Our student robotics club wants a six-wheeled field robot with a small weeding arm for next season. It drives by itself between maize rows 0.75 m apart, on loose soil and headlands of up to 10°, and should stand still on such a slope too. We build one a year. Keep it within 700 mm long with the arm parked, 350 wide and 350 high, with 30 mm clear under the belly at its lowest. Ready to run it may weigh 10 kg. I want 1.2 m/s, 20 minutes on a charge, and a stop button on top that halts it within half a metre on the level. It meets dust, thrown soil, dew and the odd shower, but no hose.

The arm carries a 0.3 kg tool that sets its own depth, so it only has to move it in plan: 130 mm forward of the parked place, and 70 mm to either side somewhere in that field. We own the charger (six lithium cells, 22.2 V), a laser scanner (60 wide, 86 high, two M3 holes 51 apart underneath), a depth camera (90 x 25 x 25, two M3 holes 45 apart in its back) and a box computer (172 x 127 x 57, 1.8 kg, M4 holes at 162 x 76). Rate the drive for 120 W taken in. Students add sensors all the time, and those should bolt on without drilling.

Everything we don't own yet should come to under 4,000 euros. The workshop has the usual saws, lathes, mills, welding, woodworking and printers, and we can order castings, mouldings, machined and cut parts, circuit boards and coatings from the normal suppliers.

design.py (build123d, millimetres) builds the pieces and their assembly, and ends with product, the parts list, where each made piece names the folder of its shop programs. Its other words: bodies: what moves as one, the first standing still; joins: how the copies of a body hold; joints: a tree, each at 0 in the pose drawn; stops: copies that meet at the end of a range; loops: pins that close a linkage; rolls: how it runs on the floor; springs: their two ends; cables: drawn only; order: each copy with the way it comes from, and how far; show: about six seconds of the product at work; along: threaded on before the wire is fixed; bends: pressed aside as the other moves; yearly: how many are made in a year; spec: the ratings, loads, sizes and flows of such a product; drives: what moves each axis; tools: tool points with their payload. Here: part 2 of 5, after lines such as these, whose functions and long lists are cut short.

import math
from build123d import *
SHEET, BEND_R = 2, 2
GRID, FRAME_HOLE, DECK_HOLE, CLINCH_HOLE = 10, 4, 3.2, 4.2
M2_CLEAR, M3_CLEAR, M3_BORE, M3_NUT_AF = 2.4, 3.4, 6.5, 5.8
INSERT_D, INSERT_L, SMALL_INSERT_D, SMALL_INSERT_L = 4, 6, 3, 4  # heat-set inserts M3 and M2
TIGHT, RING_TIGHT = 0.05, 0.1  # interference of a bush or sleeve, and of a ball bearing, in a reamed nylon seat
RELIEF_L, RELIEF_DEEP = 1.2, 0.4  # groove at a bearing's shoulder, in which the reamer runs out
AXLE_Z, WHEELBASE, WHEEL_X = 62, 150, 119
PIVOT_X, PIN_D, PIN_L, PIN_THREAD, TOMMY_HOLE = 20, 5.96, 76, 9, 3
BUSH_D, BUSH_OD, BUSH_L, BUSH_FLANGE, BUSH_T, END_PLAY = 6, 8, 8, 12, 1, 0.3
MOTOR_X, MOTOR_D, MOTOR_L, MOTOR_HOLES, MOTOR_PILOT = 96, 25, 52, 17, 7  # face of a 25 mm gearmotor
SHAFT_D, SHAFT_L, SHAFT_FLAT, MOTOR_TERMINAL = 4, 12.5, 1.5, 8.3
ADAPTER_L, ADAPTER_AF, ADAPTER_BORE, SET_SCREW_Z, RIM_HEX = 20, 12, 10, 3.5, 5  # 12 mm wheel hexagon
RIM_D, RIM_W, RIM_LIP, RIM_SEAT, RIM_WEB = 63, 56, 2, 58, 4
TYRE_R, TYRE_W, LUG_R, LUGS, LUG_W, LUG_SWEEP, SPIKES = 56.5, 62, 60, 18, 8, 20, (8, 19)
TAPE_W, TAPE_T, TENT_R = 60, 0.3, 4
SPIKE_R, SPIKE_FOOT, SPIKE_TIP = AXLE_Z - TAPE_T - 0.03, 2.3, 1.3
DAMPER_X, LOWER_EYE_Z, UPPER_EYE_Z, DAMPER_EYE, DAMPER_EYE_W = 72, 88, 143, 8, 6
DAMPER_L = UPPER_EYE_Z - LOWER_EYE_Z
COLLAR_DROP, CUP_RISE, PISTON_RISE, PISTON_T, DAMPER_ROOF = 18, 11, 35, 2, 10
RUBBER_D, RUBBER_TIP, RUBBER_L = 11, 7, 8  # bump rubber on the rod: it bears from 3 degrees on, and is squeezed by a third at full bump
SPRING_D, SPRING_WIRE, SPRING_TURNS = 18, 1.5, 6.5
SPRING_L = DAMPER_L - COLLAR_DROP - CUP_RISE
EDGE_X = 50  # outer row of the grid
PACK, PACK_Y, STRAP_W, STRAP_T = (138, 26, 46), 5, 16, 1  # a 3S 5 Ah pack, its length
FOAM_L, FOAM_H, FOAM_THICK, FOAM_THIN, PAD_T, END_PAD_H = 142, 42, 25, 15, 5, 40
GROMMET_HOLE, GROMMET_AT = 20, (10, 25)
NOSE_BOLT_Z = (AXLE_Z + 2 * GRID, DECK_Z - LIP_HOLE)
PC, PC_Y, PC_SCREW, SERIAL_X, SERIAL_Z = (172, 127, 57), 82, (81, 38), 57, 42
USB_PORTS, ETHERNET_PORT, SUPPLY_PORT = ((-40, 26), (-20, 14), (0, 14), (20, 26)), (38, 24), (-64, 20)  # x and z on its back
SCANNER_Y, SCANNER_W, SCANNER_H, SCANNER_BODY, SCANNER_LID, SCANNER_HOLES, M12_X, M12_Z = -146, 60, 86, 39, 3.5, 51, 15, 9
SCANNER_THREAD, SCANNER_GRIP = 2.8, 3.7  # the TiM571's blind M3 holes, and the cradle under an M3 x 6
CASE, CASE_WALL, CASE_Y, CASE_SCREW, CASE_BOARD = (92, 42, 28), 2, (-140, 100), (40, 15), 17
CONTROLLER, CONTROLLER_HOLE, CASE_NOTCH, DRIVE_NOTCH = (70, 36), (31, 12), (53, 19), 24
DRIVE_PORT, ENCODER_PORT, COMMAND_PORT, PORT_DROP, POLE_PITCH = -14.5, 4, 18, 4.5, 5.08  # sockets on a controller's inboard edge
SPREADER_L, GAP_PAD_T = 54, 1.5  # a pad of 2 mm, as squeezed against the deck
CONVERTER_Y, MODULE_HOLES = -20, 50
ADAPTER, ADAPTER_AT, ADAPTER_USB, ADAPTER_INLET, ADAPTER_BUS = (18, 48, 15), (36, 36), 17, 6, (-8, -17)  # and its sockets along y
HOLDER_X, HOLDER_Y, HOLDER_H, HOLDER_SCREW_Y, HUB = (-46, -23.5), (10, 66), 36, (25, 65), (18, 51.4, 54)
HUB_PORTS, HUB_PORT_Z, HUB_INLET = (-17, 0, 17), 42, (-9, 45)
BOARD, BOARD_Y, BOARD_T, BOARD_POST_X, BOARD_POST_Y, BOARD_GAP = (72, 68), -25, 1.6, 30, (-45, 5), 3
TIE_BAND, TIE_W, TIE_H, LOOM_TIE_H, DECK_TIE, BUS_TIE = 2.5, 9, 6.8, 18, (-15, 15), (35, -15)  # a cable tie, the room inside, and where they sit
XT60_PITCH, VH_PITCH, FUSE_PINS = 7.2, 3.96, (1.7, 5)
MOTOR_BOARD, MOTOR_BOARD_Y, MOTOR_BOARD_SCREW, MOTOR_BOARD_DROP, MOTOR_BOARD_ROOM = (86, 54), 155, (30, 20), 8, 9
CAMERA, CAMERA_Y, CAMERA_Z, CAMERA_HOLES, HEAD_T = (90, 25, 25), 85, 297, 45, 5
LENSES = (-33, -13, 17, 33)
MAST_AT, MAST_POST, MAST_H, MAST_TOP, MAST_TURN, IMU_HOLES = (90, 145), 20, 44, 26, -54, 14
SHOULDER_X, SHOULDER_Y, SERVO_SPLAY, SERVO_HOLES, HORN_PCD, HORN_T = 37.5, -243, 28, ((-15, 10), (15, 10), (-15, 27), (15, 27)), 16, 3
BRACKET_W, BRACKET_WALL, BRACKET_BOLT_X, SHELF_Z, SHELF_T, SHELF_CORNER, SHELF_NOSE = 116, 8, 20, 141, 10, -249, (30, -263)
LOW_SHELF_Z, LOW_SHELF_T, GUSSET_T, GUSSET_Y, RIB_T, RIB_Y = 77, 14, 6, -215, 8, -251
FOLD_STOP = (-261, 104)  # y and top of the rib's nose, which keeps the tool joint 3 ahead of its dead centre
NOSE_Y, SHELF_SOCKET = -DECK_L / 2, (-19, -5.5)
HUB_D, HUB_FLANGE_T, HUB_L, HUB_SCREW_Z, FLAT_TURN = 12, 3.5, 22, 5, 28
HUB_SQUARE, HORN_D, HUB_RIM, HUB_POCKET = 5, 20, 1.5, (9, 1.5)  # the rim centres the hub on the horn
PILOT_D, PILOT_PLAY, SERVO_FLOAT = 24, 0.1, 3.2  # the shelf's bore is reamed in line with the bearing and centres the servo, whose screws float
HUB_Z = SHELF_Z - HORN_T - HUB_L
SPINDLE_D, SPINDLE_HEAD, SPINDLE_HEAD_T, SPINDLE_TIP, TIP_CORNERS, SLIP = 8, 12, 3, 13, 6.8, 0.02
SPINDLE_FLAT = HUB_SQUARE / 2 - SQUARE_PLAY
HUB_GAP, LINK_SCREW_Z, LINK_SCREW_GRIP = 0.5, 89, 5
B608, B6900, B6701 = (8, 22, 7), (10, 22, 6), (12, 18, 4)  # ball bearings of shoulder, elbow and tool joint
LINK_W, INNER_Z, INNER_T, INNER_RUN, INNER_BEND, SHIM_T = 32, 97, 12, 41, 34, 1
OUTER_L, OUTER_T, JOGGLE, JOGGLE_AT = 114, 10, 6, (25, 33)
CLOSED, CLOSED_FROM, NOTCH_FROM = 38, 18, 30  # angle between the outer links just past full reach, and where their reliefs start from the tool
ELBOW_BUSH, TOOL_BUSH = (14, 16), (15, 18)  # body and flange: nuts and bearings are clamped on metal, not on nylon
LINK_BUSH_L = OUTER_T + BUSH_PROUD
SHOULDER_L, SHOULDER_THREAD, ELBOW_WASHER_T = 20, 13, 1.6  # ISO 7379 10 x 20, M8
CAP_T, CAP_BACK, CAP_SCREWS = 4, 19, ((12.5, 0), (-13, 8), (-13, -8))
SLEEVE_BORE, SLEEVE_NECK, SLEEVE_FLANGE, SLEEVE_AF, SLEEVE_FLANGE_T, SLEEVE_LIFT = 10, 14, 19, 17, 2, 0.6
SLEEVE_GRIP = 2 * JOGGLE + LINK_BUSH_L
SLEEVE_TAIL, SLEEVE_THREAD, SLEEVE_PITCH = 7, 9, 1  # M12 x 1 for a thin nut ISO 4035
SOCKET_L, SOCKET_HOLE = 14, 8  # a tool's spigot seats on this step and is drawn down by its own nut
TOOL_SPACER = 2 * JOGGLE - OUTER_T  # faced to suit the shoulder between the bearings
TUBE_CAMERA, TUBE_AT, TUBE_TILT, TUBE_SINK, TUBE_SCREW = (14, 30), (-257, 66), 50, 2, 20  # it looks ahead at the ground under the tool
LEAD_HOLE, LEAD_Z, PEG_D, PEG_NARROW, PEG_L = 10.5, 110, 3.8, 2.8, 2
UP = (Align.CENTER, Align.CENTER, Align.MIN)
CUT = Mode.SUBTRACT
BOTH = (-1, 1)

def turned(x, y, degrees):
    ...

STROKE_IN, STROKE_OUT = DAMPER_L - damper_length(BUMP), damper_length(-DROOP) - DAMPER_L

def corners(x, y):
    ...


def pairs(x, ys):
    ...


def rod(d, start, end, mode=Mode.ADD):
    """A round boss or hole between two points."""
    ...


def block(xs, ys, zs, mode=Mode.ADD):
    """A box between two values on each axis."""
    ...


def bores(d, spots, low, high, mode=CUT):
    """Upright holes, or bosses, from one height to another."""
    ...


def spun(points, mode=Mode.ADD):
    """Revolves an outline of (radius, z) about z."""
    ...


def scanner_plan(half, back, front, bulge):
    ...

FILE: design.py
def make_sensor_mast():
    """Origin: the middle of its foot."""
    with BuildPart() as mast:
        with BuildSketch(Plane.XZ):
            with BuildLine():
                Polyline((0, 0), (4.5, 0), (4.5, MAST_H - 26))
                TangentArc((4.5, MAST_H - 26), (MAST_TOP / 2, MAST_H - 2), tangent=(0, 1))
                Polyline((MAST_TOP / 2, MAST_H - 2), (MAST_TOP / 2, MAST_H), (0, MAST_H))
                mirror(about=Plane.YZ)
            make_face()
        extrude(amount=4, both=True)
        bores(INSERT_D, [(0, 0)], 0, INSERT_L + 2)
        bores(SMALL_INSERT_D, pairs(IMU_HOLES / 2, [0]), MAST_H - SMALL_INSERT_L - 1.2, MAST_H)
    return mast.part


# ---- Arm

def servo_holes(side):
    """Measured from between the shoulders."""
    return [(side * SHOULDER_X + x, y) for x, y in (turned(u, v, side * SERVO_SPLAY) for u, v in SERVO_HOLES)]


SERVO_GRIP, TUBE_INSERT = 7, TUBE_CAMERA[0] / 2 + 1 + INSERT_L
TUBE = Pos(0, TUBE_AT[0] - SHOULDER_Y, TUBE_AT[1] - LOW_SHELF_Z) * Rot(-TUBE_TILT, 0, 0)  # in the bracket, at the mouth of the bore; +z points into it
TUBE_CLAMP = TUBE * Pos(0, 0, TUBE_SCREW) * Rot(-90, 0, 0)  # +z points along the set screw, down and to the rear


def tube_room():
    """The colour camera's view, its bore with a shoulder, and the way for its plug."""
    r, end = TUBE_CAMERA[0] / 2 + 0.15, TUBE_SINK + TUBE_CAMERA[1]
    with BuildPart() as room:
        spun([(0, -10), (r + 8.5, -10), (r + 0.5, 0), (r, 0.5), (r, end), (LEAD_HOLE / 2, end), (LEAD_HOLE / 2, end + 15), (0, end + 15)])
    return room.part


def make_arm_bracket():
    """Origin: between the shoulders, on top of the lower shelf."""
    half, back, top = BRACKET_W / 2, NOSE_Y - SHOULDER_Y, SHELF_Z - LOW_SHELF_Z
    under, gusset, low = top - SHELF_T, GUSSET_Y - SHOULDER_Y, -LOW_SHELF_T
    shoulders, screws = pairs(SHOULDER_X, [0]), servo_holes(-1) + servo_holes(1)
    with BuildPart() as bracket:
        with BuildSketch(Plane.XY.offset(under)) as shelf:
            side = [(SHELF_NOSE[0], SHELF_NOSE[1] - SHOULDER_Y), (half, SHELF_CORNER - SHOULDER_Y), (half, back)]
            Polygon(*side, *[(-x, y) for x, y in side[::-1]], align=None)
            fillet(shelf.vertices().filter_by(lambda v: v.Y < 0), 2)
        extrude(amount=SHELF_T)
        block((-half, half), (back - BRACKET_WALL, back), (low, under))
        with BuildSketch():  # lower shelf with the shoulders' bearings
            SlotCenterToCenter(2 * SHOULDER_X, LINK_W)
            Polygon((-SHOULDER_X - LINK_W / 2, 0), (SHOULDER_X + LINK_W / 2, 0), (half, gusset), (half, back), (-half, back), (-half, gusset), align=None)
        extrude(amount=low)
        with BuildSketch(Plane.YZ.offset(half), Plane.YZ.offset(GUSSET_T - half)):
            Polygon((gusset - 11, under), (gusset, under - 22), (gusset, 0), (back, 0), (back, under), align=None)
        extrude(amount=-GUSSET_T)
        with BuildSketch(Plane.YZ):  # rib
            front, nose, brow = RIB_Y - SHOULDER_Y, FOLD_STOP[0] - SHOULDER_Y, FOLD_STOP[1] - LOW_SHELF_Z
            Polygon((back, low), (back, under), (front, under), (front, brow + front - nose), (nose, brow), (nose, low), align=None)
        extrude(amount=RIB_T / 2, both=True)
        with BuildSketch(Plane.YZ):  # window for the colour camera's plug
            with Locations((back - BRACKET_WALL - 16, LEAD_Z - LOW_SHELF_Z - 7)):
                RectangleRounded(30, 28, 5)
        extrude(amount=RIB_T / 2, both=True, mode=CUT)
        with Locations(TUBE):
            Cylinder(TUBE_CAMERA[0] / 2 + 3, TUBE_SINK + TUBE_CAMERA[1] + 3, align=UP)
            add(tube_room(), mode=CUT)
        with Locations(TUBE_CLAMP):
            Cylinder(M3_CLEAR / 2, TUBE_INSERT, align=UP, mode=CUT)
        with Locations(TUBE_CLAMP * Pos(0, 0, TUBE_INSERT - INSERT_L)):
            Cylinder(INSERT_D / 2, INSERT_L, align=UP, mode=CUT)
        with Locations(TUBE_CLAMP * Pos(0, 0, TUBE_INSERT)):
            Cylinder(M3_BORE / 2, LOW_SHELF_T, align=UP, mode=CUT)
        rod(LEAD_HOLE, (0, back, LEAD_Z - LOW_SHELF_Z), (0, back - BRACKET_WALL - 3, LEAD_Z - LOW_SHELF_Z), CUT)
        bores(PILOT_D, shoulders, under, top)
        bores(B608[1] - RING_TIGHT, shoulders, -B608[2], 0)
        bores(B608[1] + 2 * RELIEF_DEEP, shoulders, -B608[2], RELIEF_L - B608[2])
        bores(B608[1] - 4, shoulders, low, 0)
        for d, z in ((B608[1], 0), (PILOT_D, top)):
            chamfer([e for e in bracket.edges().filter_by(GeomType.CIRCLE) if abs(e.radius - d / 2) < RING_TIGHT and abs(e.arc_center.Z - z) < 0.01], 0.5)
        bores(SERVO_FLOAT, screws, under, top)
        bores(5.5, screws, low, top - SERVO_GRIP)  # the driver comes up through the lower shelf
        for s in BOTH:
            for z in NOSE_BOLT_Z:
                rod(M3_CLEAR, (s * BRACKET_BOLT_X, back, z - LOW_SHELF_Z), (s * BRACKET_BOLT_X, back - BRACKET_WALL, z - LOW_SHELF_Z), CUT)
            rod(8, (s * PIVOT_X, back, AXLE_Z - LOW_SHELF_Z), (s * PIVOT_X, back - 3, AXLE_Z - LOW_SHELF_Z), CUT)  # clears the pivot screw
            rod(4.5, (s * PIVOT_X, back, AXLE_Z - LOW_SHELF_Z), (s * PIVOT_X, -LINK_W, AXLE_Z - LOW_SHELF_Z), CUT)  # way for its key
            rod(6.1, *[(s * x, back + SHELF_SOCKET[0], top + SHELF_SOCKET[1]) for x in (half, half - 6)], CUT)  # socket in the shelf's edge
        with BuildSketch(Plane.XZ.offset(-back)):  # in the deck's lip a round peg locates it and an oval one clocks it
            with Locations((-EDGE_X, NOSE_BOLT_Z[1] - LOW_SHELF_Z)):
                Circle(PEG_D / 2)
            with Locations((EDGE_X, NOSE_BOLT_Z[1] - LOW_SHELF_Z)):
                Ellipse(PEG_NARROW / 2, PEG_D / 2)
        extrude(amount=-PEG_L)
    return bracket.part


ELBOW = (INNER_RUN + INNER_BEND, -INNER_BEND)
ELBOW_STEP = B6900[2] + SHIM_T


def double_seat(d, low, high, top):
    """The room for two bearings with a shoulder between them, a relief on each side of it, and a lead-in at each end."""
    r, wide = (d - RING_TIGHT) / 2, d / 2 + RELIEF_DEEP
    with BuildPart() as seat:
        spun([(0, -1), (r + 0.4, -1), (r + 0.4, 0), (r, 0.4), (r, low - RELIEF_L), (wide, low - RELIEF_L), (wide, low), (r - 1.2, low), (r - 1.2, high), (wide, high),
              (wide, high + RELIEF_L), (r, high + RELIEF_L), (r, top - 0.4), (r + 0.4, top), (r + 0.4, top + 1), (0, top + 1)])
    return seat.part


def inner_link(side):
    """Origin: on the shoulder's axis, in the underside. It runs out to that side and hooks forward."""
    r, foot, crown, bore = LINK_W / 2, LOW_SHELF_Z - INNER_Z, HUB_Z - INNER_Z - HUB_GAP, SPINDLE_D + 0.3
    with BuildPart() as link:
        with BuildSketch():
            with BuildLine():
                Line((0, r), (INNER_RUN, r))
                RadiusArc((INNER_RUN, r), (ELBOW[0] + r, ELBOW[1]), INNER_BEND + r)
                ThreePointArc((ELBOW[0] + r, ELBOW[1]), (ELBOW[0], ELBOW[1] - r), (ELBOW[0] - r, ELBOW[1]))
                RadiusArc((ELBOW[0] - r, ELBOW[1]), (INNER_RUN, -r), r - INNER_BEND)
                Line((INNER_RUN, -r), (0, -r))
                ThreePointArc((0, -r), (-r, 0), (0, r))
            make_face()
        extrude(amount=INNER_T)
        fillet(link.edges().filter_by(Plane.XY), 1.2)
        spun([(0, foot), (SPINDLE_HEAD / 2, foot), (SPINDLE_HEAD / 2, foot + 1), (9, foot + 4), (9, 1), (r - 1.5, 1), (r - 1.5, INNER_T), (9, crown), (0, crown)])
        with BuildSketch(Plane.XY.offset(foot)):  # D bore for the shaft
            Circle(bore / 2)
            with Locations(Rot(0, 0, -FLAT_TURN) * Pos(SPINDLE_FLAT + SPINDLE_D / 2, 0)):
                Rectangle(SPINDLE_D, bore, mode=CUT)
        extrude(amount=crown - foot, mode=CUT)
        spun([(0, foot), (bore / 2 + 0.4, foot), (bore / 2, foot + 0.4), (bore / 2, foot + 3), (SPINDLE_FLAT - 0.5, foot + 5), (0, foot + 5)], CUT)  # lead-in
        for d, start in ((M3_CLEAR + 0.2, 0), (M3_BORE, SPINDLE_FLAT + LINK_SCREW_GRIP)):  # a screw draws the two flats together
            rod(d, *[(*turned(x, 0, -FLAT_TURN), LINK_SCREW_Z - INNER_Z) for x in (start, r)], CUT)
        with Locations(ELBOW):
            add(double_seat(B6900[1], B6900[2], ELBOW_STEP, INNER_T), mode=CUT)
        if side < 0:
            mirror(about=Plane.YZ, mode=Mode.REPLACE)
    return link.part


def make_left_inner_link():
    return inner_link(1)


def make_right_inner_link():
    return inner_link(-1)


def bush_seat(d, low):
    """Through an outer link, with a lead-in on top."""
    r, top = (d - TIGHT) / 2, low + OUTER_T
    with BuildPart() as seat:
        spun([(0, low), (r, low), (r, top - 0.3), (r + 0.3, top), (0, top)])
    return seat.part


def outer_link(joggle):
    """Origin: on the elbow's axis, in the underside. It runs along +x and steps up or down to the tool, where its rear edge is relieved for the other link."""
    r, near, far = LINK_W / 2, OUTER_L - JOGGLE_AT[1], OUTER_L - JOGGLE_AT[0]
    lead, rear, slope = math.copysign(2, joggle), -math.copysign(1, joggle), math.tan(math.radians(CLOSED / 2))
    with BuildPart() as link:
        with BuildSketch(Plane.XZ):
            Polygon((-r - 1, 0), (near + lead, 0), (far + lead, joggle), (OUTER_L + r + 1, joggle), (OUTER_L + r + 1, joggle + OUTER_T),
                    (far - lead, joggle + OUTER_T), (near - lead, OUTER_T), (-r - 1, OUTER_T), align=None)
        extrude(amount=LINK_W, both=True)
        with BuildSketch():
            with Locations((OUTER_L / 2, 0)):
                SlotCenterToCenter(OUTER_L, LINK_W)
        extrude(amount=LINK_W, both=True, mode=Mode.INTERSECT)
        fillet([e for e in link.edges() if e.geom_type == GeomType.CIRCLE or abs(e.center().Y) > r - 0.01 and abs(e.tangent_at(0).Z) < 0.99], 1)
        for start, low, high in ((CLOSED_FROM, -0.5, OUTER_T + 0.5), (NOTCH_FROM, -JOGGLE, OUTER_T + JOGGLE)):  # reliefs
            with BuildSketch(Plane.XY.offset(low)):
                Polygon(*[(OUTER_L - s, rear * y) for s, y in ((start, start * slope), (start, r + 1), ((r + 1) / slope, r + 1))][::int(rear)], align=None)
            extrude(amount=high - low, dir=(0, 0, 1), mode=CUT)
        add(bush_seat(ELBOW_BUSH[0], 0), mode=CUT)
    return link.part


def make_right_outer_link():
    with BuildPart() as link:
        add(outer_link(-JOGGLE))
        with Locations((OUTER_L, 0, 0)):
            add(bush_seat(TOOL_BUSH[0], -JOGGLE), mode=CUT)
    return link.part


def make_left_outer_link():
    with BuildPart() as link:
        add(outer_link(JOGGLE))
        with Locations((OUTER_L, 0, JOGGLE)):
            add(double_seat(B6701[1], B6701[2], OUTER_T - B6701[2], OUTER_T), mode=CUT)
        bores(INSERT_D, [(OUTER_L + x, y) for x, y in CAP_SCREWS], JOGGLE + 1.2, JOGGLE + OUTER_T)
    return link.part


def make_tool_cap():
    """Origin: on the tool's axis, in the underside."""
    with BuildPart() as cap:
        with BuildSketch():
            Circle(LINK_W / 2)
            Rectangle(CAP_BACK, LINK_W, align=(Align.MAX, Align.CENTER))
        extrude(amount=CAP_T)
        fillet(cap.edges().group_by(Axis.Z)[-1], 0.8)
        bores(B6701[1] - 2, [(0, 0)], 0, CAP_T)
        bores(M3_CLEAR + 0.2, CAP_SCREWS, 0, CAP_T)
    return cap.part


SLEEVE_TOP = CAP_T + SLEEVE_LIFT + SLEEVE_FLANGE_T
SLEEVE_D = B6701[0] + 0.01


def make_tool_sleeve():
    """Origin: on the shoulder that bears on the upper bearing."""
    r, bore, flange, end = SLEEVE_D / 2, SLEEVE_BORE / 2, SLEEVE_FLANGE / 2, -SLEEVE_GRIP - SLEEVE_TAIL
    under, step = SLEEVE_TOP - SLEEVE_FLANGE_T, SLEEVE_TOP - SOCKET_L
    with BuildPart() as sleeve:
        spun([(SOCKET_HOLE / 2, end), (r - 0.7, end), (r, end + 0.7), (r, 0), (SLEEVE_NECK / 2, 0), (SLEEVE_NECK / 2, under), (flange, under),
              (flange, SLEEVE_TOP - 0.4),
              (flange - 0.4, SLEEVE_TOP), (bore + 0.5, SLEEVE_TOP), (bore, SLEEVE_TOP - 0.5), (bore, step), (SOCKET_HOLE / 2, step)])
        for s in BOTH:
            block((-flange, flange), (s * SLEEVE_AF / 2, s * SLEEVE_FLANGE), (under, SLEEVE_TOP), CUT)
    return sleeve.part


SPACER_BORE = 12.1
# Bore, and the outside as (diameter, z) from the lower end; z = 0 lies on the link
ELBOW_BUSH_SHAPE = B6900[0], [(ELBOW_BUSH[0] - 0.8, -LINK_BUSH_L), (ELBOW_BUSH[0], 0.4 - LINK_BUSH_L), (ELBOW_BUSH[0], 0), (ELBOW_BUSH[1], 0), (ELBOW_BUSH[1], SHIM_T)]
TOOL_BUSH_SHAPE = SPACER_BORE, [(TOOL_BUSH[0] - 0.8, -LINK_BUSH_L), (TOOL_BUSH[0], 0.4 - LINK_BUSH_L), (TOOL_BUSH[0], 0), (TOOL_BUSH[1], 0),
                                (TOOL_BUSH[1], TOOL_SPACER / 2), (SLEEVE_NECK, TOOL_SPACER / 2), (SLEEVE_NECK, TOOL_SPACER)]


def link_bush(bore, outside):
    with BuildPart() as bush:
        top = outside[-1][1]
        spun([(bore / 2, -LINK_BUSH_L), *((d / 2, z) for d, z in outside), (bore / 2 + 0.2, top), (bore / 2, top - 0.2)])
    return bush.part


def make_elbow_bush():
    return link_bush(*ELBOW_BUSH_SHAPE)


def make_tool_bush():
    return link_bush(*TOOL_BUSH_SHAPE)


def make_tool_spacer():
    with BuildPart() as spacer:
        Cylinder(SLEEVE_NECK / 2, TOOL_SPACER, align=UP)
        bores(SPACER_BORE, [(0, 0)], 0, TOOL_SPACER)
    return spacer.part


HORN_SCREWS = [turned(HORN_PCD / 2, 0, 45 + 90 * k) for k in range(4)]


def make_servo_hub():
    """Origin: the middle of its lower end. The flange has the horn's M2 holes on a 16 mm circle; the square takes the torque, and the screw its play."""
    r, neck, flange, top = HUB_D / 2, HUB_L - HUB_FLANGE_T, (PILOT_D - PILOT_PLAY) / 2, HUB_L + HUB_RIM
    horn, pocket, floor, core = (HORN_D + TIGHT) / 2, HUB_POCKET[0] / 2, HUB_L - HUB_POCKET[1], HUB_SQUARE / 2 - 0.1
    with BuildPart() as hub:
        spun([(core + 1.2, 0), (r - 0.4, 0), (r, 0.4), (r, neck), (flange, neck), (flange, top), (horn + 0.3, top), (horn, top - 0.3), (horn, HUB_L), (pocket, HUB_L),
              (pocket, floor), (core, floor - (pocket - core) / math.tan(math.radians(59))), (core, 1.2)])
        Box(HUB_SQUARE, HUB_SQUARE, HUB_L, align=UP, mode=CUT)
        bores(2.2, HORN_SCREWS, neck, HUB_L)
        rod(3, (0, 0, HUB_SCREW_Z), (r + 1, 0, HUB_SCREW_Z), CUT)
    return hub.part


SPINDLE_L = HUB_Z - HUB_GAP - LOW_SHELF_Z + B608[2]
SPINDLE_FLAT_FROM, SPINDLE_TAP = B608[2] + 2, LINK_SCREW_Z - LOW_SHELF_Z + B608[2]


def make_shoulder_shaft():
    """Origin: on the head's face, under the bearing."""
    r, tip, head, end = (SPINDLE_D - SLIP / 2) / 2, TIP_CORNERS / 2, SPINDLE_HEAD / 2, SPINDLE_L + SPINDLE_TIP
    with BuildPart() as shaft:
        spun([(0, -SPINDLE_HEAD_T), (head, -SPINDLE_HEAD_T), (head, 0), (r, 0), (r, SPINDLE_L - 0.6), (tip, SPINDLE_L), (tip, end - 1),
              (tip - 1, end), (0, end)])
        with BuildSketch(Plane.XY.offset(SPINDLE_L)):  # square for the hub
            Circle(SPINDLE_D / 2)
            Rectangle(2 * SPINDLE_FLAT, 2 * SPINDLE_FLAT, mode=CUT)
        extrude(amount=SPINDLE_TIP, mode=CUT)
        block((SPINDLE_FLAT, SPINDLE_D), (-SPINDLE_D, SPINDLE_D), (SPINDLE_FLAT_FROM, end), CUT)
        rod(3, (-SPINDLE_D, 0, SPINDLE_TAP), (SPINDLE_D, 0, SPINDLE_TAP), CUT)
    return shaft.part


# ---- Bought: fasteners and bearings

CAP_HEADS = {2: (3.8, 1.5), 2.5: (4.5, 2), 3: (5.5, 2.5), 4: (7, 3)}  # head diameter, key
NUTS = {3: (5.5, 2.4, 4), 8: (13, 6.8, 6.8)}  # across flats, hexagon, height with a nylon ring


def key_socket(key, top, depth):
    with BuildSketch(Plane.XY.offset(top)) as socket:
        RegularPolygon(key / 2, 6, major_radius=False)
    extrude(socket.sketch, -depth, mode=CUT)


def shank(d, length):
    return [(d / 2, 0), (d / 2, 0.1 * d - length), (0.4 * d, -length), (0, -length)]


def make_cap_screw(d, length):
    head, key = CAP_HEADS[d]
    with BuildPart() as screw:
        spun([(0, d), (head / 2 - 0.09 * d, d), (head / 2, 0.9 * d), (head / 2, 0), *shank(d, length)])
        key_socket(key, d, 0.55 * d)
    return screw.part

def make_shoulder_screw():
    """ISO 7379 10 x 20 with an M8 thread; origin: the shoulder's end."""
    r, head, top = B6900[0] / 2 - 0.01, 8, SHOULDER_L + 7
    with BuildPart() as screw:
        spun([(0, top), (head - 0.7, top), (head, top - 0.7), (head, SHOULDER_L), (r, SHOULDER_L), (r, 0.3), (r - 0.3, 0), (3.1, 0), (3.1, -2), (4, -2.8),
              *shank(8, SHOULDER_THREAD)[1:]])
        key_socket(5, top, 4.2)
    return screw.part


def make_clinch_nut():
    """M3, on the sheet's face; its shank is pressed into the hole."""
    with BuildPart() as nut:
        spun([(1.5, -0.9), (CLINCH_HOLE / 2, -0.9), (CLINCH_HOLE / 2, 0), (3.15, 0), (3.15, 1.5), (1.5, 1.5)])
    return nut.part


def make_button_screw(length):
    with BuildPart() as screw:
        spun([(0, 1.65), (1.3, 1.65), (2.2, 1.15), (2.85, 0.35), (2.85, 0), *shank(3, length)])
        key_socket(2, 1.65, 1.1)
    return screw.part


def make_set_screw(length):
    with BuildPart() as screw:
        spun([(0, 0), *shank(3, length)])
        key_socket(1.5, 0, 1.2)
    return screw.part


def make_tapping_screw():
    with BuildPart() as screw:
        spun([(0, 2.3), (1.8, 2.3), (2.8, 1.4), (2.8, 0), (1.45, 0), (1.45, -7.5), (0, -9.5)])
        with Locations((0, 0, 2.3)):
            Box(3, 0.7, 2.4, mode=CUT)
            Box(0.7, 3, 2.4, mode=CUT)
    return screw.part


def make_nut(d, lock=True):
    flats, hexagon, high = NUTS[d]
    with BuildPart() as nut:
        with BuildSketch():
            RegularPolygon(flats / 2, 6, major_radius=False)
        extrude(amount=hexagon)
        if lock:
            spun([(0, hexagon), (0.47 * flats, hexagon), (0.47 * flats, high - 0.15 * d), (0.4 * flats, high), (0, high)])
        bores(d, [(0, 0)], 0, high)
    return nut.part


def make_ring(bore, outside, thick):
    with BuildPart() as ring:
        Cylinder(outside / 2, thick, align=UP)
        bores(bore, [(0, 0)], 0, thick)
    return ring.part


def make_insert(d, outside, length):
    with BuildPart() as insert:
        bores(outside, [(0, 0)], -length, 0, Mode.ADD)
        bores(d, [(0, 0)], -length, 0)
    return insert.part


def make_clinch_standoff():
    """M3, tapped through; z = 0 is the sheet's far face."""
    return make_ring(3, CLINCH_HOLE, MOTOR_BOARD_DROP)


POST_THREAD, STUD_L = 8, 6


def make_standoff(length, stud=False):
    """M3, 5.5 across flats; a stud stands out below z = 0."""
    with BuildPart() as standoff:
        with BuildSketch():
            RegularPolygon(2.75, 6, major_radius=False, rotation=30)
        extrude(amount=length)
        bores(3, [(0, 0)], length - POST_THREAD, length)
        if stud:
            bores(3, [(0, 0)], -STUD_L, 0, Mode.ADD)
        else:
            bores(3, [(0, 0)], 0, POST_THREAD)
    return standoff.part


def race(size):
    return size[0] / 2 + 0.16 * (size[1] - size[0])


def make_inner_ring(size):
    return make_ring(size[0], 2 * race(size), size[2])


def make_outer_ring(size):
    """With its balls and shields, which lie below the faces."""
    inside, r, wide = race(size) + 0.05, size[1] / 2, size[2]
    land = r - 0.11 * (size[1] - size[0])
    with BuildPart() as ring:
        spun([(inside, 0.3), (land, 0.3), (land, 0), (r - 0.2, 0), (r, 0.2), (r, wide - 0.2), (r - 0.2, wide), (land, wide), (land, wide - 0.3),
              (inside, wide - 0.3)])
    return ring.part


def make_pivot_bush():
    r, bore, end = BUSH_OD / 2, BUSH_D / 2, BUSH_T - BUSH_L
    with BuildPart() as bush:
        spun([(bore, end), (r - 0.3, end), (r, end + 0.5), (r, 0), (BUSH_FLANGE / 2, 0), (BUSH_FLANGE / 2, BUSH_T), (bore + 0.3, BUSH_T), (bore, BUSH_T - 0.3)])
    return bush.part


def make_thin_nut():
    """ISO 4035 M12 x 1."""
    with BuildPart() as nut:
        with BuildSketch():
            RegularPolygon(9, 6, major_radius=False)
        extrude(amount=6)
        spun([(6, 0), (9, 0), (10.9, 1.5), (10.9, 4.5), (9, 6), (6, 6)], Mode.INTERSECT)
    return nut.part


def make_cable_tie(high):
    """Closed round a room that starts at z = 0; the head lies below."""
    wide = TIE_W
    with BuildPart() as tie:
        with BuildSketch(Plane.XZ):
            with Locations((0, high / 2)):
                RectangleRounded(wide + 2, high + 2, 2)
                RectangleRounded(wide, high, 1, mode=CUT)
        extrude(amount=TIE_BAND / 2, both=True)
        block((wide / 2 - 2, wide / 2 + 3), (-2.35, 2.35), (-3.6, 0))
    return tie.part


def make_grommet():
    r = GROMMET_HOLE / 2
    with BuildPart() as grommet:
        spun([(7.5, 2), (r + 1.7, 2), (r + 2.5, 1.2), (r + 2.5, 0), (r, 0), (r, -SHEET), (r + 2.5, -SHEET), (r + 2.5, -SHEET - 1.2), (r + 1.7, -SHEET - 2),
              (7.5, -SHEET - 2)])
    return grommet.part


def make_blanking_plug():
    with BuildPart() as plug:
        bores(6, [(0, 0)], -6, 0, Mode.ADD)
        key_socket(2.5, 0, 1.5)
    return plug.part


# ---- Bought: wheels, motors and coil-overs

def lug_middle(z):
    """How far a lug lies ahead, round the tyre, at that distance from its middle."""
    return LUG_SWEEP * (0.5 - z / (TYRE_W / 2))


def spike_places():
    return [Rot(0, 0, (k + (s > 0) / 2) * 360 / LUGS + math.degrees(math.asin(lug_middle(z) / LUG_R))) * Pos(0, 0, s * z) * Rot(0, 90, 0)
            for k in range(LUGS) for s in BOTH for z in SPIKES]


def make_tyre():
    """About z; chevron lugs, staggered by half a pitch, with two spikes each."""
    seat, bead, half = RIM_SEAT / 2, RIM_W / 2 - RIM_LIP, TYRE_W / 2
    with BuildPart() as lug:
        Cylinder(LUG_R, TYRE_W, rotation=(0, 0, 180))
        with BuildSketch(Plane.XZ.rotated((0, 0, math.degrees(lug_middle(half - 4) / LUG_R)))):  # the shoulder's bevel
            Polygon((LUG_R + 1, half - 9), (LUG_R + 1, half + 1), (LUG_R - 5, half + 1), align=None)
        extrude(amount=LUG_SWEEP, both=True, mode=CUT)
        with BuildSketch(Plane.YZ.offset(45)):
            Polygon(*[(lug_middle(z) + w * LUG_W / 2, z) for z, w in ((-1, -1), (-1, 1), (half + 1, 1), (half + 1, -1))], align=None)
        extrude(amount=LUG_R, mode=Mode.INTERSECT)
    lugs = [Rot(0, 0, (k + stagger) * 360 / LUGS) * one for stagger, one in ((0, lug.part.mirror(Plane.XY)), (0.5, lug.part)) for k in range(LUGS)]
    with BuildPart() as tyre:
        with BuildSketch(Plane.XZ):
            with BuildLine():
                Polyline((seat, 0), (seat, bead), (RIM_D / 2 + 0.2, bead))
                ThreePointArc((RIM_D / 2 + 0.2, bead), (42, half - 1), (51, half - 3.5))
                ThreePointArc((51, half - 3.5), (TYRE_R - 1.4, half - 9), (TYRE_R, 15))
                Line((TYRE_R, 15), (TYRE_R, 0))
                mirror(about=Plane.XZ)
            make_face()
        revolve(axis=Axis.Z)
        add(lugs)
        with Locations(*[place * Pos(0, 0, LUG_R - 0.5) for place in spike_places()]):
            Cone(SPIKE_FOOT, SPIKE_TIP, SPIKE_R - LUG_R + 0.5, align=UP)
        spun([(seat - 1, 5 - bead), (42, 5 - half), (50, 8 - half), (TYRE_R - 3, -14), (TYRE_R - 3, 14), (50, half - 8), (42, half - 5), (seat - 1, bead - 5)], CUT)
    return tyre.part


def make_tyre_tape():
    """It is drawn over the spikes, so that the corner wheels slide in a turn."""
    inside, base = LUG_R + 0.03, LUG_R - 0.2
    with BuildPart() as tape:
        Cylinder(inside + TAPE_T, TAPE_W)
        with Locations(*[place * Pos(0, 0, base) for place in spike_places()]):
            Cone(TENT_R, SPIKE_TIP + TAPE_T, SPIKE_R + TAPE_T - base, align=UP)
            Cone(TENT_R - 0.7, SPIKE_TIP + 0.05, SPIKE_R + 0.01 - base, align=UP, mode=CUT)
        Cylinder(inside, TAPE_W, mode=CUT)
    return tape.part


def make_rim():
    """About z, with the deep dish at +z; the hexagon's floor lies at z = 0."""
    r, seat, half = RIM_D / 2, RIM_SEAT / 2, RIM_W / 2
    with BuildPart() as rim:
        spun([(2.15, 0), (8.5, 0), (seat - 2, 0), (seat - 2, -half), (r, -half), (r, RIM_LIP - half), (seat, RIM_LIP - half), (seat, half - RIM_LIP),
              (r, half - RIM_LIP),
              (r, half - 0.7), (r - 0.7, half), (seat, half), (seat - 1.5, half - 2), (seat - 2, half - 9), (seat - 3.5, half - 10), (seat - 4, RIM_WEB + 4),
              (seat - 6, RIM_WEB), (2.15, RIM_WEB)])
        bores(18, [(0, 0)], -RIM_HEX, 0, Mode.ADD)
        key_socket(ADAPTER_AF + 0.1, 0, RIM_HEX)
        bores(8, [turned(16.5, 0, 45 * k) for k in range(8)], 0, RIM_WEB)
    return rim.part


def make_gearmotor(encoder=False):
    """The face lies on z = 0, the motor below; +x is up in the robot."""
    r, can, pilot = MOTOR_D / 2, MOTOR_D / 2 - 0.3, (MOTOR_PILOT - SLIP) / 2
    with BuildPart() as motor:
        spun([(0, -6), (SHAFT_D / 2 + 0.03, -6), (SHAFT_D / 2 + 0.03, 2.5), (pilot, 2.5), (pilot, 0), (r - 0.5, 0), (r, -0.5), (r, -21),
              (can, -21),
              (can, 1 - MOTOR_L), (can - 1, -MOTOR_L), (4, -MOTOR_L), (4, -MOTOR_L - 2), (0, -MOTOR_L - 2)])
        bores(3, [(0, s * MOTOR_HOLES / 2) for s in BOTH], -5, 0)
        for s in BOTH:  # terminals
            block((-1, 1), (s * MOTOR_TERMINAL - 0.25, s * MOTOR_TERMINAL + 0.25), (-MOTOR_L - 4, -MOTOR_L))
        if encoder:
            bores(2 * can - 1, [(0, 0)], -MOTOR_L - 3.6, -MOTOR_L - 2, Mode.ADD)
            bores(14, [(0, 0)], -MOTOR_L - 10, -MOTOR_L - 2, Mode.ADD)
            block((7, 11), (-5, 5), (-MOTOR_L - 9, -MOTOR_L - 2))
    return motor.part


def make_motor_shaft():
    with BuildPart() as shaft:
        r = SHAFT_D / 2 - 0.01
        spun([(0, -5.9), (r, -5.9), (r, SHAFT_L - 0.3), (r - 0.3, SHAFT_L), (0, SHAFT_L)])
        block((SHAFT_FLAT, SHAFT_D), (-SHAFT_D, SHAFT_D), (4, SHAFT_L), CUT)
    return shaft.part


THERMISTOR_AT, THERMISTOR_TOP = -45, 13.4


def make_thermistor():
    """In the motor's coordinates: a flat sensor stuck on the can."""
    with BuildPart() as bead:
        block((10, THERMISTOR_TOP), (-2.5, 2.5), (THERMISTOR_AT - 4, THERMISTOR_AT + 4))
        bores(MOTOR_D - 0.55, [(0, 0)], -MOTOR_L, 0)
    return bead.part


def damper_eye():
    rod(DAMPER_EYE, (0, -DAMPER_EYE_W / 2, 0), (0, DAMPER_EYE_W / 2, 0))
    rod(3.1, (0, -DAMPER_EYE_W, 0), (0, DAMPER_EYE_W, 0), CUT)


def make_damper_body():
    """Origin: the upper eye."""
    piston, r = PISTON_RISE - DAMPER_L, SPRING_D / 2
    roof, floor = -DAMPER_ROOF, piston - STROKE_OUT
    with BuildPart() as body:
        spun([(0, -2), (2.6, -2), (2.6, -8.5), (6.5, -8.5), (8, -10), (8, 4 - COLLAR_DROP), (r, 3.5 - COLLAR_DROP), (r, -COLLAR_DROP), (6, -COLLAR_DROP),
              (6, floor - 1), (5, floor - 2),
              (1.55, floor - 2), (1.55, floor), (4.5, floor), (4.5, roof), (0, roof)])
        damper_eye()
    return body.part


def make_damper_rod():
    """Origin: the lower eye."""
    with BuildPart() as damper:
        spun([(0, 2), (2.6, 2), (2.6, CUP_RISE - 2.5), (5, CUP_RISE - 2.5), (SPRING_D / 2, CUP_RISE - 1), (SPRING_D / 2, CUP_RISE), (6.5, CUP_RISE),
              (6.5, CUP_RISE + 1), (RUBBER_D / 2 + 0.2, CUP_RISE + 1), (RUBBER_D / 2 + 0.2, CUP_RISE), (1.5, CUP_RISE),
              (1.5, PISTON_RISE), (4.45, PISTON_RISE), (4.45, PISTON_RISE + PISTON_T), (0, PISTON_RISE + PISTON_T)])
        damper_eye()
    return damper.part


def make_bump_rubber():
    with BuildPart() as rubber:
        spun([(1.5, 0), (RUBBER_D / 2, 0), (RUBBER_D / 2, 1.5), (RUBBER_TIP / 2, RUBBER_L), (1.5, RUBBER_L)])
    return rubber.part


def make_damper_spring():
    with BuildPart() as spring:
        with BuildLine():
            path = Helix((SPRING_L - SPRING_WIRE) / SPRING_TURNS, SPRING_L - SPRING_WIRE, (SPRING_D - SPRING_WIRE) / 2, center=(0, 0, SPRING_WIRE / 2))
        with BuildSketch(Plane(path @ 0, z_dir=path % 0)):
            Circle(SPRING_WIRE / 2)
        sweep(is_frenet=True)
    return spring.part


# ---- Bought: servos, sensors and computer

SERVO, SERVO_NOSE, SERVO_BODY, SERVO_FLANGE, SERVO_PLUG = (35.6, 50.6, 31), 13, 26, 3.5, (22, 19)
SERVO_CASE_SCREWS, IDLER_INSERT, SERVO_RIBS = [(-9.5, -9.5), (9.5, -9.5), (-9.5, 29), (9.5, 29)], 4.4, (-2, 6, 14, 31)


def make_servo_case():
    """Origin: on the output's axis, in the face that lies on the shelf; its tail is at +y."""
    wide, long, high = SERVO
    mid = long / 2 - SERVO_NOSE
    with BuildPart() as case:
        with BuildSketch(Plane.XY, Plane.XY.offset(high - SERVO_FLANGE)) as flange:
            with Locations((0, mid)):
                Rectangle(wide, long)
            chamfer(flange.vertices(), 5)
        extrude(amount=SERVO_FLANGE)
        with BuildSketch() as body:
            with Locations((0, mid - 2.5)):
                Rectangle(SERVO_BODY, long - 5.4)
            chamfer(body.vertices(), 1.5)
        extrude(amount=high)
        with BuildSketch(Plane.XY.offset(high)):
            with Locations((0, mid - 2.5)):
                RectangleRounded(SERVO_BODY - 2, long - 7, 3)
        extrude(amount=2.5)
        fillet(case.edges().group_by(Axis.Z)[-1], 1.8)
        bores(5.5, SERVO_CASE_SCREWS, high - 0.5, high + 3)
        bores(2, SERVO_CASE_SCREWS, high - 8, high)
        for s in BOTH:
            block((s * SERVO_BODY / 2, s * (SERVO_BODY / 2 - 3)), (SERVO_PLUG[0] - 5, SERVO_PLUG[0] + 5), (SERVO_PLUG[1], SERVO_PLUG[1] + 4), CUT)
        bores(16, [(0, 0)], high + 1, high + 3)
        bores(7, [(0, 0)], high, high + 4, Mode.ADD)  # idler boss
        bores(IDLER_INSERT, [(0, 0)], high, high + 4)
        with BuildSketch(Plane.XY.offset(SERVO_FLANGE + 4), Plane.XY.offset(high - SERVO_FLANGE - 2)):  # seams of the three shells
            with Locations((0, mid - 2.5)):
                Rectangle(SERVO_BODY + 1, long - 4.4)
                RectangleRounded(SERVO_BODY - 0.8, long - 6.2, 3, mode=CUT)
        extrude(amount=0.4, mode=CUT)
        block((-2.5, 2.5), (10, 11.5), (high + 1.5, high + 3), CUT)  # lamp
        block((-0.8, 0.8), (-SERVO_NOSE, 3 - SERVO_NOSE), (high, high + 3), CUT)  # index notch
        with BuildSketch(*[Plane.XZ.offset(-y) for y in SERVO_RIBS]):  # ribs between the flange's nut pockets
            Polygon((-wide / 2, SERVO_FLANGE), (wide / 2, SERVO_FLANGE), (SERVO_BODY / 2, SERVO_FLANGE + 3.5), (-SERVO_BODY / 2, SERVO_FLANGE + 3.5), align=None)
        extrude(amount=0.6, both=True)
        bores(2.5, [*SERVO_HOLES, *pairs(15, [-6]), *pairs(8.5, [35])], 0, high)
        bores(6.1, [(0, 0)], 0, 8)
    return case.part


def make_servo_horn():
    with BuildPart() as horn:
        bores(HORN_D, [(0, 0)], -HORN_T, -0.2, Mode.ADD)
        bores(6, [(0, 0)], -HORN_T, 7.9, Mode.ADD)
        bores(2, HORN_SCREWS, -HORN_T, 0)
    return horn.part


def make_bus_connector():
    """On the case's side, which is x = 0; the lead leaves downwards."""
    with BuildPart() as socket:
        block((0, 4.5), (-6.5, 6.5), (-3, 5))
        block((0, 5.2), (-7, 7), (-5, -3))
        block((-2.8, 0), (-5, 5), (-TIGHT / 2, 4 + TIGHT / 2))
    return socket.part


def make_lid_screw():
    """The head of a screw that closes the scanner."""
    with BuildPart() as head:
        spun([(0, 0), (2.75, 0), (2.75, 0.6), (1.8, 1.3), (0, 1.3)])
        key_socket(2, 1.3, 0.8)
    return head.part


SCANNER_BACK, SCANNER_FRONT, SCANNER_BULGE, SCANNER_PORT = 26, 31, 7, 38
SCANNER_CASE_SCREWS = [(-26, -20), (26, -20), (-26, 22), (26, 22)]
FLAP_X, FLAP_Z, FLAP_H, FLAP_SCREWS = -17, 17, 11, (-17, 11)


def make_scanner_body():
    """Origin: under the mirror's axis."""
    half = SCANNER_W / 2
    with BuildPart() as body:
        extrude(scanner_plan(half, SCANNER_BACK, SCANNER_FRONT, SCANNER_BULGE), SCANNER_BODY)
        with BuildSketch(Plane.YZ):
            Polygon((SCANNER_BACK - 12, -1), (SCANNER_BACK + 1, -1), (SCANNER_BACK + 1, 15), align=None)
        extrude(amount=half + 1, both=True, mode=CUT)
        with BuildSketch(Plane.XZ.offset(-SCANNER_PORT)):  # swivel unit with two M12 sockets
            with Locations((0, M12_Z + 1)):
                RectangleRounded(2 * M12_X + 18, 18, 5)
        extrude(amount=SCANNER_PORT - 12)
        for s in BOTH:
            rod(12, (s * M12_X, SCANNER_PORT, M12_Z), (s * M12_X, SCANNER_PORT - 8, M12_Z), CUT)
        bores(3, pairs(SCANNER_HOLES / 2, [0]), 0, SCANNER_THREAD)
        add(make_scanner_flap(screws=False), mode=CUT)
        with BuildSketch(Plane.XY.offset(FLAP_Z)):  # front panel with two lamps and a key
            with Locations((FLAP_X, -SCANNER_FRONT - 1)):
                Rectangle(half - 4 - FLAP_X, SCANNER_BULGE + 3, align=(Align.MIN, Align.MIN))
            add(scanner_plan(half, SCANNER_BACK, SCANNER_FRONT - 0.4, SCANNER_BULGE), mode=CUT)
        extrude(amount=SCANNER_BODY, mode=CUT)
        for x, d, deep in ((-10, 3, 1.7), (1, 3, 1), (13, 7, 2.6)):
            rod(d, (x, -SCANNER_FRONT, FLAP_Z + 7), (x, deep - SCANNER_FRONT, FLAP_Z + 7), CUT)
    return body.part


def make_scanner_flap(screws=True):
    """The rubber flap over the service socket, round the right front corner."""
    half = SCANNER_W / 2
    with BuildPart() as flap:
        with BuildSketch(Plane.XY.offset(FLAP_Z)):
            add(scanner_plan(half, SCANNER_BACK, SCANNER_FRONT, SCANNER_BULGE))
            add(scanner_plan(half - 1.2, SCANNER_BACK, SCANNER_FRONT - 1.2, SCANNER_BULGE - 0.4), mode=CUT)
        extrude(amount=FLAP_H)
        block((-half - 1, FLAP_X), (-SCANNER_FRONT, 17), (0, SCANNER_BODY), Mode.INTERSECT)
        if screws:
            with BuildSketch(Plane.YZ.offset(-half)):
                with Locations(*[(y, FLAP_Z + FLAP_H / 2) for y in FLAP_SCREWS]):
                    Circle(2.4)
                    Circle(1.9, mode=CUT)
                    RegularPolygon(0.9, 6)
            extrude(amount=0.6, mode=CUT)
    return flap.part


def make_scanner_window():
    lid = SCANNER_BODY + SCANNER_LID
    with BuildPart() as hood:
        with BuildSketch(Plane.XY.offset(SCANNER_BODY)):
            add(scanner_plan(SCANNER_W / 2, SCANNER_BACK, SCANNER_FRONT, SCANNER_BULGE))
        extrude(amount=SCANNER_LID)
        chamfer(hood.edges().group_by(Axis.Z)[-1], 1)
        with BuildSketch(Plane.XY.offset(lid)):  # raised field between the screws
            add(scanner_plan(SCANNER_W / 2 - 2.5, SCANNER_BACK - 2, SCANNER_FRONT - 2.5, SCANNER_BULGE - 0.5))
            with Locations(*SCANNER_CASE_SCREWS):
                Circle(4.5, mode=CUT)
        extrude(amount=1.2)
        spun([(0, lid), (23.8, lid), (23.8, lid + 4), (19.6, SCANNER_H - 9), (19, SCANNER_H - 9), (18.6, SCANNER_H - 1), (17.6, SCANNER_H),
              (5.5, SCANNER_H), (5.5, SCANNER_H - 0.4),
              (2.2, SCANNER_H - 0.4), (2.2, SCANNER_H - 1.5), (0, SCANNER_H - 1.5)])
        with BuildSketch(Plane.YZ):  # spine in the blind sector
            Polygon((15, lid), (25, lid), (20, SCANNER_H - 2), (15, SCANNER_H - 2), align=None)
        extrude(amount=7, both=True)
    return hood.part


M12_NUT, M12_L = 11, 42


def make_m12_nut():
    with BuildPart() as nut:
        with BuildSketch():
            RegularPolygon(7.5, 18)
        extrude(amount=M12_NUT)
        bores(12, [(0, 0)], -7, 0, Mode.ADD)
    return nut.part


def make_m12_plug():
    with BuildPart() as plug:
        spun([(0, M12_NUT), (7, M12_NUT), (7, 26), (5, 32), (4.2, M12_L), (0, M12_L)])
    return plug.part


GLASS, USB_C_Y = (CAMERA[0] - 7, CAMERA[2] - 7), -7


def make_depth_camera():
    """Origin: the middle of its back; it looks along -y."""
    long, deep, high = CAMERA
    with BuildPart() as camera:
        with BuildSketch(Plane.XZ):
            SlotOverall(long, high)
        extrude(amount=deep)
        fillet(camera.edges().group_by(Axis.Y)[0], 2.5)
        fillet(camera.edges().group_by(Axis.Y)[-1], 1.5)
        with BuildSketch(Plane.XZ.offset(deep)):
            SlotOverall(*GLASS)
        extrude(amount=-2, mode=CUT)
        with Locations((0, -10, high / 2), (0, -10, -high / 2)):
            with GridLocations(2.8, 0, 23, 1):  # vents
                Box(1.5, 8, 6, mode=CUT)
        with BuildSketch(Plane.XZ.offset(3)):  # seam of the back cover
            SlotOverall(long + 1, high + 1)
            SlotOverall(long - 0.8, high - 0.8, mode=CUT)
        extrude(amount=0.4, mode=CUT)
        block((-long / 2, 9 - long / 2), (-5, 0), (high / 2 - 4, high / 2), CUT)  # notch over the socket
        for s in BOTH:
            rod(3, (s * CAMERA_HOLES / 2, 0, 0), (s * CAMERA_HOLES / 2, -4, 0), CUT)
        bores(6.35, [(0, -16)], -high / 2, 6 - high / 2)  # 1/4-20 tripod socket
        block((-long / 2, 6 - long / 2), (USB_C_Y - 1.3, USB_C_Y + 1.3), (-4.2, 4.2), CUT)  # USB-C
    return camera.part


def make_camera_glass():
    with BuildPart() as glass:
        with BuildSketch(Plane.XZ.offset(CAMERA[1] - 2)):
            SlotOverall(*GLASS)
        extrude(amount=1.8)
        with BuildSketch(Plane.XZ.offset(CAMERA[1])):  # the projector's window
            with Locations((LENSES[1] + 1, 0)):
                SlotOverall(19, 14)
        extrude(amount=-0.6, mode=CUT)
        for x in LENSES:
            rod(9, (x, 1.4 - CAMERA[1], 0), (x, -CAMERA[1], 0), CUT)
    return glass.part


def make_camera_lens():
    with BuildPart() as lens:
        spun([(0, 0), (4.5, 0), (4.5, 1), (3.6, 1), (2.6, 0.3), (1.8, 0.3), (1, 0.9), (0, 1)])
    return lens.part


def make_camera_plug():
    """An angled USB-C plug; origin at the camera's end."""
    with BuildPart() as plug:
        block((-13, 0), (-4, 4), (-15, 8))
        fillet(plug.edges(), 1.5)
        block((0, 5.5), (-1.3 - TIGHT / 2, 1.3 + TIGHT / 2), (-4.2, 4.2))
    return plug.part


# Plugs: width, height and depth of the nose, length and rim of the body
USB_A, MINI_USB, RJ45 = (12, 4.5, 9, 20, 1.5), (6.8, 3, 6, 12, 1.5), (11.7, 8, 9, 20, 1.5)
SUPPLY_PLUG, BUS_PLUG = (9.6, 5.4, 6, 10, 1), (7.5, 3.8, 6, 5, 1)  # two poles at 4.2 mm, three at 2.5 mm
SIGNAL_PLUG, COMMAND_PLUG = ((2.5 * poles + 0.4, 3.8, 6, 10, 1) for poles in (4, 5))
DRIVE_PLUG, DRIVE_PLUG_H = (19, 6, 8.7, 10, 0.66), 15  # MSTB 2,5/4-ST-5,08: 20.3 x 15 x 18.2
BARREL_D, BARREL_L, BARREL_GRIP = 5.5, 9.5, (9, 16)  # IEC 60130-10 barrel plug 5.5 x 2.1: the 12 V inlet takes no plug of the 22.2 V rail
XT60, MICRO_FIT = (13.4, 6, 9, 12, 1.1), (15.4, 6.6, 9, 7, 0.9)
VH2, VH4 = ((VH_PITCH * poles - 2.1, 6.4, 8, 7, 1) for poles in (2, 4))
XH2, XH4, XH5 = ((2.5 * poles + 0.4, 3.8, 6, 5, 1) for poles in (2, 4, 5))
PH4, PH6 = ((2 * poles + 0.2, 2.9, 5, 4, 0.8) for poles in (4, 6))


def make_plug(wide, high, deep, long, rim):
    """Its nose goes in along -y, and a cut corner keys it; the lead leaves at +y."""
    with BuildPart() as plug:
        block((-wide / 2, wide / 2), (0.5 - deep, 0), (-(high + TIGHT) / 2, (high + TIGHT) / 2))
        chamfer(plug.edges().filter_by(Axis.Y).group_by(Axis.X)[-1].sort_by(Axis.Z)[-1], 1)
        block((-wide / 2 - rim, wide / 2 + rim), (0, long), (-high / 2 - rim, high / 2 + rim))
        chamfer(plug.edges().group_by(Axis.Y)[-1], 0.8 * rim)
    return plug.part


def make_terminal_plug():
    """Like the other plugs, but its body stands clear of the board, with the clamp screws at -z."""
    _, _, _, long, _ = DRIVE_PLUG
    poles, top = [(k - 1.5) * POLE_PITCH for k in range(4)], PORT_DROP - 0.5
    with BuildPart() as plug:
        add(make_plug(*DRIVE_PLUG))
        block((-2 * POLE_PITCH, 2 * POLE_PITCH), (0, long), (top - DRIVE_PLUG_H, top))
        chamfer(plug.edges().filter_by(Axis.X).group_by(Axis.Z)[0], 1.5)
        bores(3.6, [(x, long / 2) for x in poles], top - DRIVE_PLUG_H, top - DRIVE_PLUG_H + 3)
    return plug.part


def make_barrel_plug():
    """It goes in along -z, and the lead leaves at +z."""
    r, (d, long) = (BARREL_D + TIGHT) / 2, BARREL_GRIP
    with BuildPart() as plug:
        spun([(1.05, -BARREL_L), (r - 0.5, -BARREL_L), (r, 0.5 - BARREL_L), (r, 0), (d / 2, 0), (d / 2, long - 5), (2.5, long), (0, long), (0, -1), (1.05, -1)])
    return plug.part


def plug_room(size, *places):
    """Cuts the room for a plug's nose at each place where that plug sits."""
    wide, high, deep = size[:3]
    with BuildSketch(*[place * Location(Plane.XZ) for place in places]) as mouth:
        Polygon((-wide / 2, -high / 2), (wide / 2, -high / 2), (wide / 2, high / 2 - 0.8), (wide / 2 - 0.8, high / 2), (-wide / 2, high / 2), align=None)
    extrude(mouth.sketch, deep, mode=CUT)


def upright(size):
    """Where a plug sits in a socket that stands on z = 0."""
    return Pos(0, 0, size[2] + 1) * Rot(90, 0, 0)


def make_header(size):
    wide, high, deep, _, rim = size
    with BuildPart() as header:
        Box(wide + 2 * rim, high + 2 * rim, deep + 1, align=UP)
        plug_room(size, upright(size))
    return header.part


def make_computer():
    """Origin: the middle of its base."""
    wide, long, high = PC
    with BuildPart() as computer:
        with Locations((0, 0, 3)):
            Box(wide, long, high - 3, align=UP)
        fillet(computer.edges().filter_by(Axis.Y), 2.5)
        for s in BOTH:
            block((s * (wide / 2 - 0.6), s * wide), (3 - long / 2, long / 2 - 3), (7, high - 4), CUT)  # side panels
            for y in (14 - long / 2, long / 2 - 14):  # seams of the end frames
                block((s * (wide / 2 - 1.1), s * wide), (y - 0.3, y + 0.3), (3, high), CUT)
            for y in (8 - long / 2, long / 2 - 8):
                rod(4.5, (s * (wide / 2 - 1), y, 11), (s * (wide / 2 + 0.3), y, 11))
            rod(3.6, *[(s * (wide / 2 - 3), y - long / 2, high - 4) for y in (0.5, -0.7)])  # screws of the front panel
        with BuildSketch(Plane.XZ.offset(long / 2 - 2)):  # and its seam
            with Locations((0, (high + 3) / 2)):
                Rectangle(wide + 1, high - 2)
                RectangleRounded(wide - 0.8, high - 3.8, 2.1, mode=CUT)
        extrude(amount=0.4, mode=CUT)
        for (x, z), size in (*((port, USB_A) for port in USB_PORTS), (ETHERNET_PORT, RJ45), (SUPPLY_PORT, SUPPLY_PLUG)):
            plug_room(size, Pos(x, long / 2, z))
        bores(4, corners(*PC_SCREW), 3, 11)
    return computer.part


def make_computer_base():
    with BuildPart() as base:
        Box(PC[0] - 1, PC[1] - 1, 3, align=UP)
        bores(4.5, corners(*PC_SCREW), 0, 3)
    return base.part


def d_outline(wide, high):
    with BuildSketch() as outline:
        Polygon((0.8 - wide / 2, -high / 2), (wide / 2 - 0.8, -high / 2), (wide / 2 + 0.7, high / 2), (-wide / 2 - 0.7, high / 2), align=None)
        fillet(outline.vertices(), 2)
    return outline.sketch


def make_serial_socket():
    """DE-9, on z = 0."""
    with BuildPart() as socket:
        with BuildSketch():
            RectangleRounded(31, 12.5, 1.5)
        extrude(amount=0.8)
        extrude(d_outline(17.6, 9.2), 6)
        with BuildSketch():
            with GridLocations(25, 0, 2, 1):
                RegularPolygon(2.7, 6)
                Circle(1.3, mode=CUT)
        extrude(amount=5.5)
        with BuildSketch(Plane.XY.offset(0.8)):
            add(d_outline(16.6, 8.2))
        extrude(amount=6, mode=CUT)
        bores(1, SERIAL_PINS, 0.8, 5.5, Mode.ADD)
    return socket.part


SERIAL_PINS = [(2.77 * (k - (n - 1) / 2), y) for n, y in ((5, 1.42), (4, -1.42)) for k in range(n)]


def make_serial_insert():
    with BuildPart() as insert:
        with BuildSketch(Plane.XY.offset(0.8)):
            add(d_outline(16.6, 8.2))
        extrude(amount=2.5)
        bores(1, SERIAL_PINS, 0, 4)
    return insert.part


def make_receiver():
    with BuildPart() as receiver:
        for z, wide, long in ((0, 34, 60), (7, 46, 76), (14, 48, 78), (20, 42, 70)):
            with BuildSketch(Plane.XY.offset(z)):
                RectangleRounded(wide, long, wide / 3)
        loft(ruled=True)
        with BuildSketch(Plane.XY.offset(20)):  # pairing button
            with Locations((0, -12)):
                SlotOverall(14, 6)
        extrude(amount=0.6)
    return receiver.part


def make_inertial_unit():
    with BuildPart() as unit:
        Box(42, 12, BOARD_T, align=UP)
        Box(4, 4, BOARD_T + 1, align=UP)
        block((-20, -16), (-4, 4), (-3, 0))
        bores(M2_CLEAR, pairs(IMU_HOLES / 2, [0]), 0, BOARD_T)
    return unit.part


def make_colour_camera():
    """A sealed tube; its window lies on z = 0 and it looks along -z."""
    r, long = TUBE_CAMERA[0] / 2, TUBE_CAMERA[1]
    with BuildPart() as camera:
        spun([(0, 0.5), (r - 2, 0.5), (r - 2, 0), (r - 0.5, 0), (r, 0.5), (r, long - 0.5), (r - 0.5, long), (3, long), (3, long - 6), (0, long - 6)])
    return camera.part


TUBE_PLUG_L = 14


def make_tube_plug():
    with BuildPart() as plug:
        spun([(0, -5.5), (3 + TIGHT / 2, -5.5), (3 + TIGHT / 2, 0), (4.5, 0), (4.5, 9), (2.5, TUBE_PLUG_L), (0, TUBE_PLUG_L)])
    return plug.part


# ---- Bought: supply and control

def make_box(size, radius):
    with BuildPart() as box:
        Box(*size, align=UP)
        fillet(box.edges(), radius)
    return box.part


def make_battery():
    with BuildPart() as pack:
        add(make_box(PACK, 3))
        block((-PACK[0] / 2, PACK[0] / 2), (-0.4, 0.4), (PACK[2] - 0.4, PACK[2]), CUT)  # seam of the wrap
    return pack.part


def make_battery_strap():
    with BuildPart() as strap:
        with BuildSketch(Plane.YZ):
            with Locations((0, (PACK[2] + PAD_T - SHEET) / 2)):
                RectangleRounded(PACK[1] + 2 * STRAP_T, PACK[2] + PAD_T + SHEET + 2 * STRAP_T, 1.2)
                Rectangle(PACK[1], PACK[2] + PAD_T + SHEET, mode=CUT)
        extrude(amount=STRAP_W / 2, both=True)
    return strap.part


CONTROLLER_PORTS = [Pos(x, CONTROLLER[1] / 2, -PORT_DROP) for x in (DRIVE_PORT, ENCODER_PORT, COMMAND_PORT)]


def make_motor_controller():
    """The board lies on z = 0 with its parts hanging below."""
    with BuildPart() as controller:
        Box(*CONTROLLER, BOARD_T, align=UP)
        bores(DECK_HOLE, corners(*CONTROLLER_HOLE), 0, BOARD_T)
        block((-25.5, 25.5), (CONTROLLER[1] / 2 - 11, CONTROLLER[1] / 2), (-2 * PORT_DROP, 0))
        plug_room(DRIVE_PLUG, CONTROLLER_PORTS[0])
        plug_room(SIGNAL_PLUG, CONTROLLER_PORTS[1])
        plug_room(COMMAND_PLUG, CONTROLLER_PORTS[2])
        block((-14, 14), (-6, 6), (-9, 0))
        bores(10, pairs(26, [0]), -13, 0, Mode.ADD)
        Box(SPREADER_L, CONTROLLER[1], CASE[2] - CASE_WALL - CASE_BOARD - GAP_PAD_T, align=UP)  # heat spreader
    return controller.part


def make_gap_pad():
    with BuildPart() as gap_pad:
        Box(SPREADER_L, CONTROLLER[1], GAP_PAD_T, align=UP)
    return gap_pad.part


EAR = 3


def make_servo_converter():
    """It hangs below z = 0 by two ears; its leads are potted in."""
    with BuildPart() as unit:
        with BuildSketch():
            SlotCenterToCenter(MODULE_HOLES, 10, rotation=90)
        extrude(amount=-EAR)
        block((-18, 18), (-19, 19), (-17, 0))
        with Locations((0, 0, -17)):
            with GridLocations(0, 5, 1, 7):
                Box(19, 2.5, 6)
        bores(M3_CLEAR, [(0, s * MODULE_HOLES / 2) for s in BOTH], -EAR, 0)
    return unit.part


FUSE_HOLDER, BLADES = (6.7, 16, 7.4), (0.8, 10.9, 6)  # for a mini blade fuse, ISO 8820-3


def make_fuse_holder():
    with BuildPart() as holder:
        Box(*FUSE_HOLDER, align=UP)
        with Locations((0, 0, FUSE_HOLDER[2] - BLADES[2] - 0.5)):
            Box(BLADES[0] - TIGHT, BLADES[1], FUSE_HOLDER[2], align=UP, mode=CUT)
    return holder.part


def make_fuse():
    """Its body stands on z = 0, the blades below."""
    with BuildPart() as fuse:
        Box(3.6, BLADES[1], 8.8, align=UP)
        with Locations((0, -4.05, -BLADES[2]), (0, 4.05, -BLADES[2])):
            Box(BLADES[0], 2.8, BLADES[2], align=UP)
    return fuse.part


HUB_USB = [Pos(HUB[0] / 2, y, HUB_PORT_Z) * Rot(0, 0, -90) for y in HUB_PORTS]
HUB_SUPPLY = Pos(-HUB[0] / 2, *HUB_INLET) * Rot(0, 0, 90)
ADAPTER_PORTS = [Pos(0, y, ADAPTER[2]) * Rot(90, 0, 0) for y in (ADAPTER_USB, *ADAPTER_BUS)]


def make_usb_hub():
    with BuildPart() as hub:
        add(make_box(HUB, 1.5))
        plug_room(USB_A, *HUB_USB)
        plug_room(SUPPLY_PLUG, HUB_SUPPLY)
    return hub.part
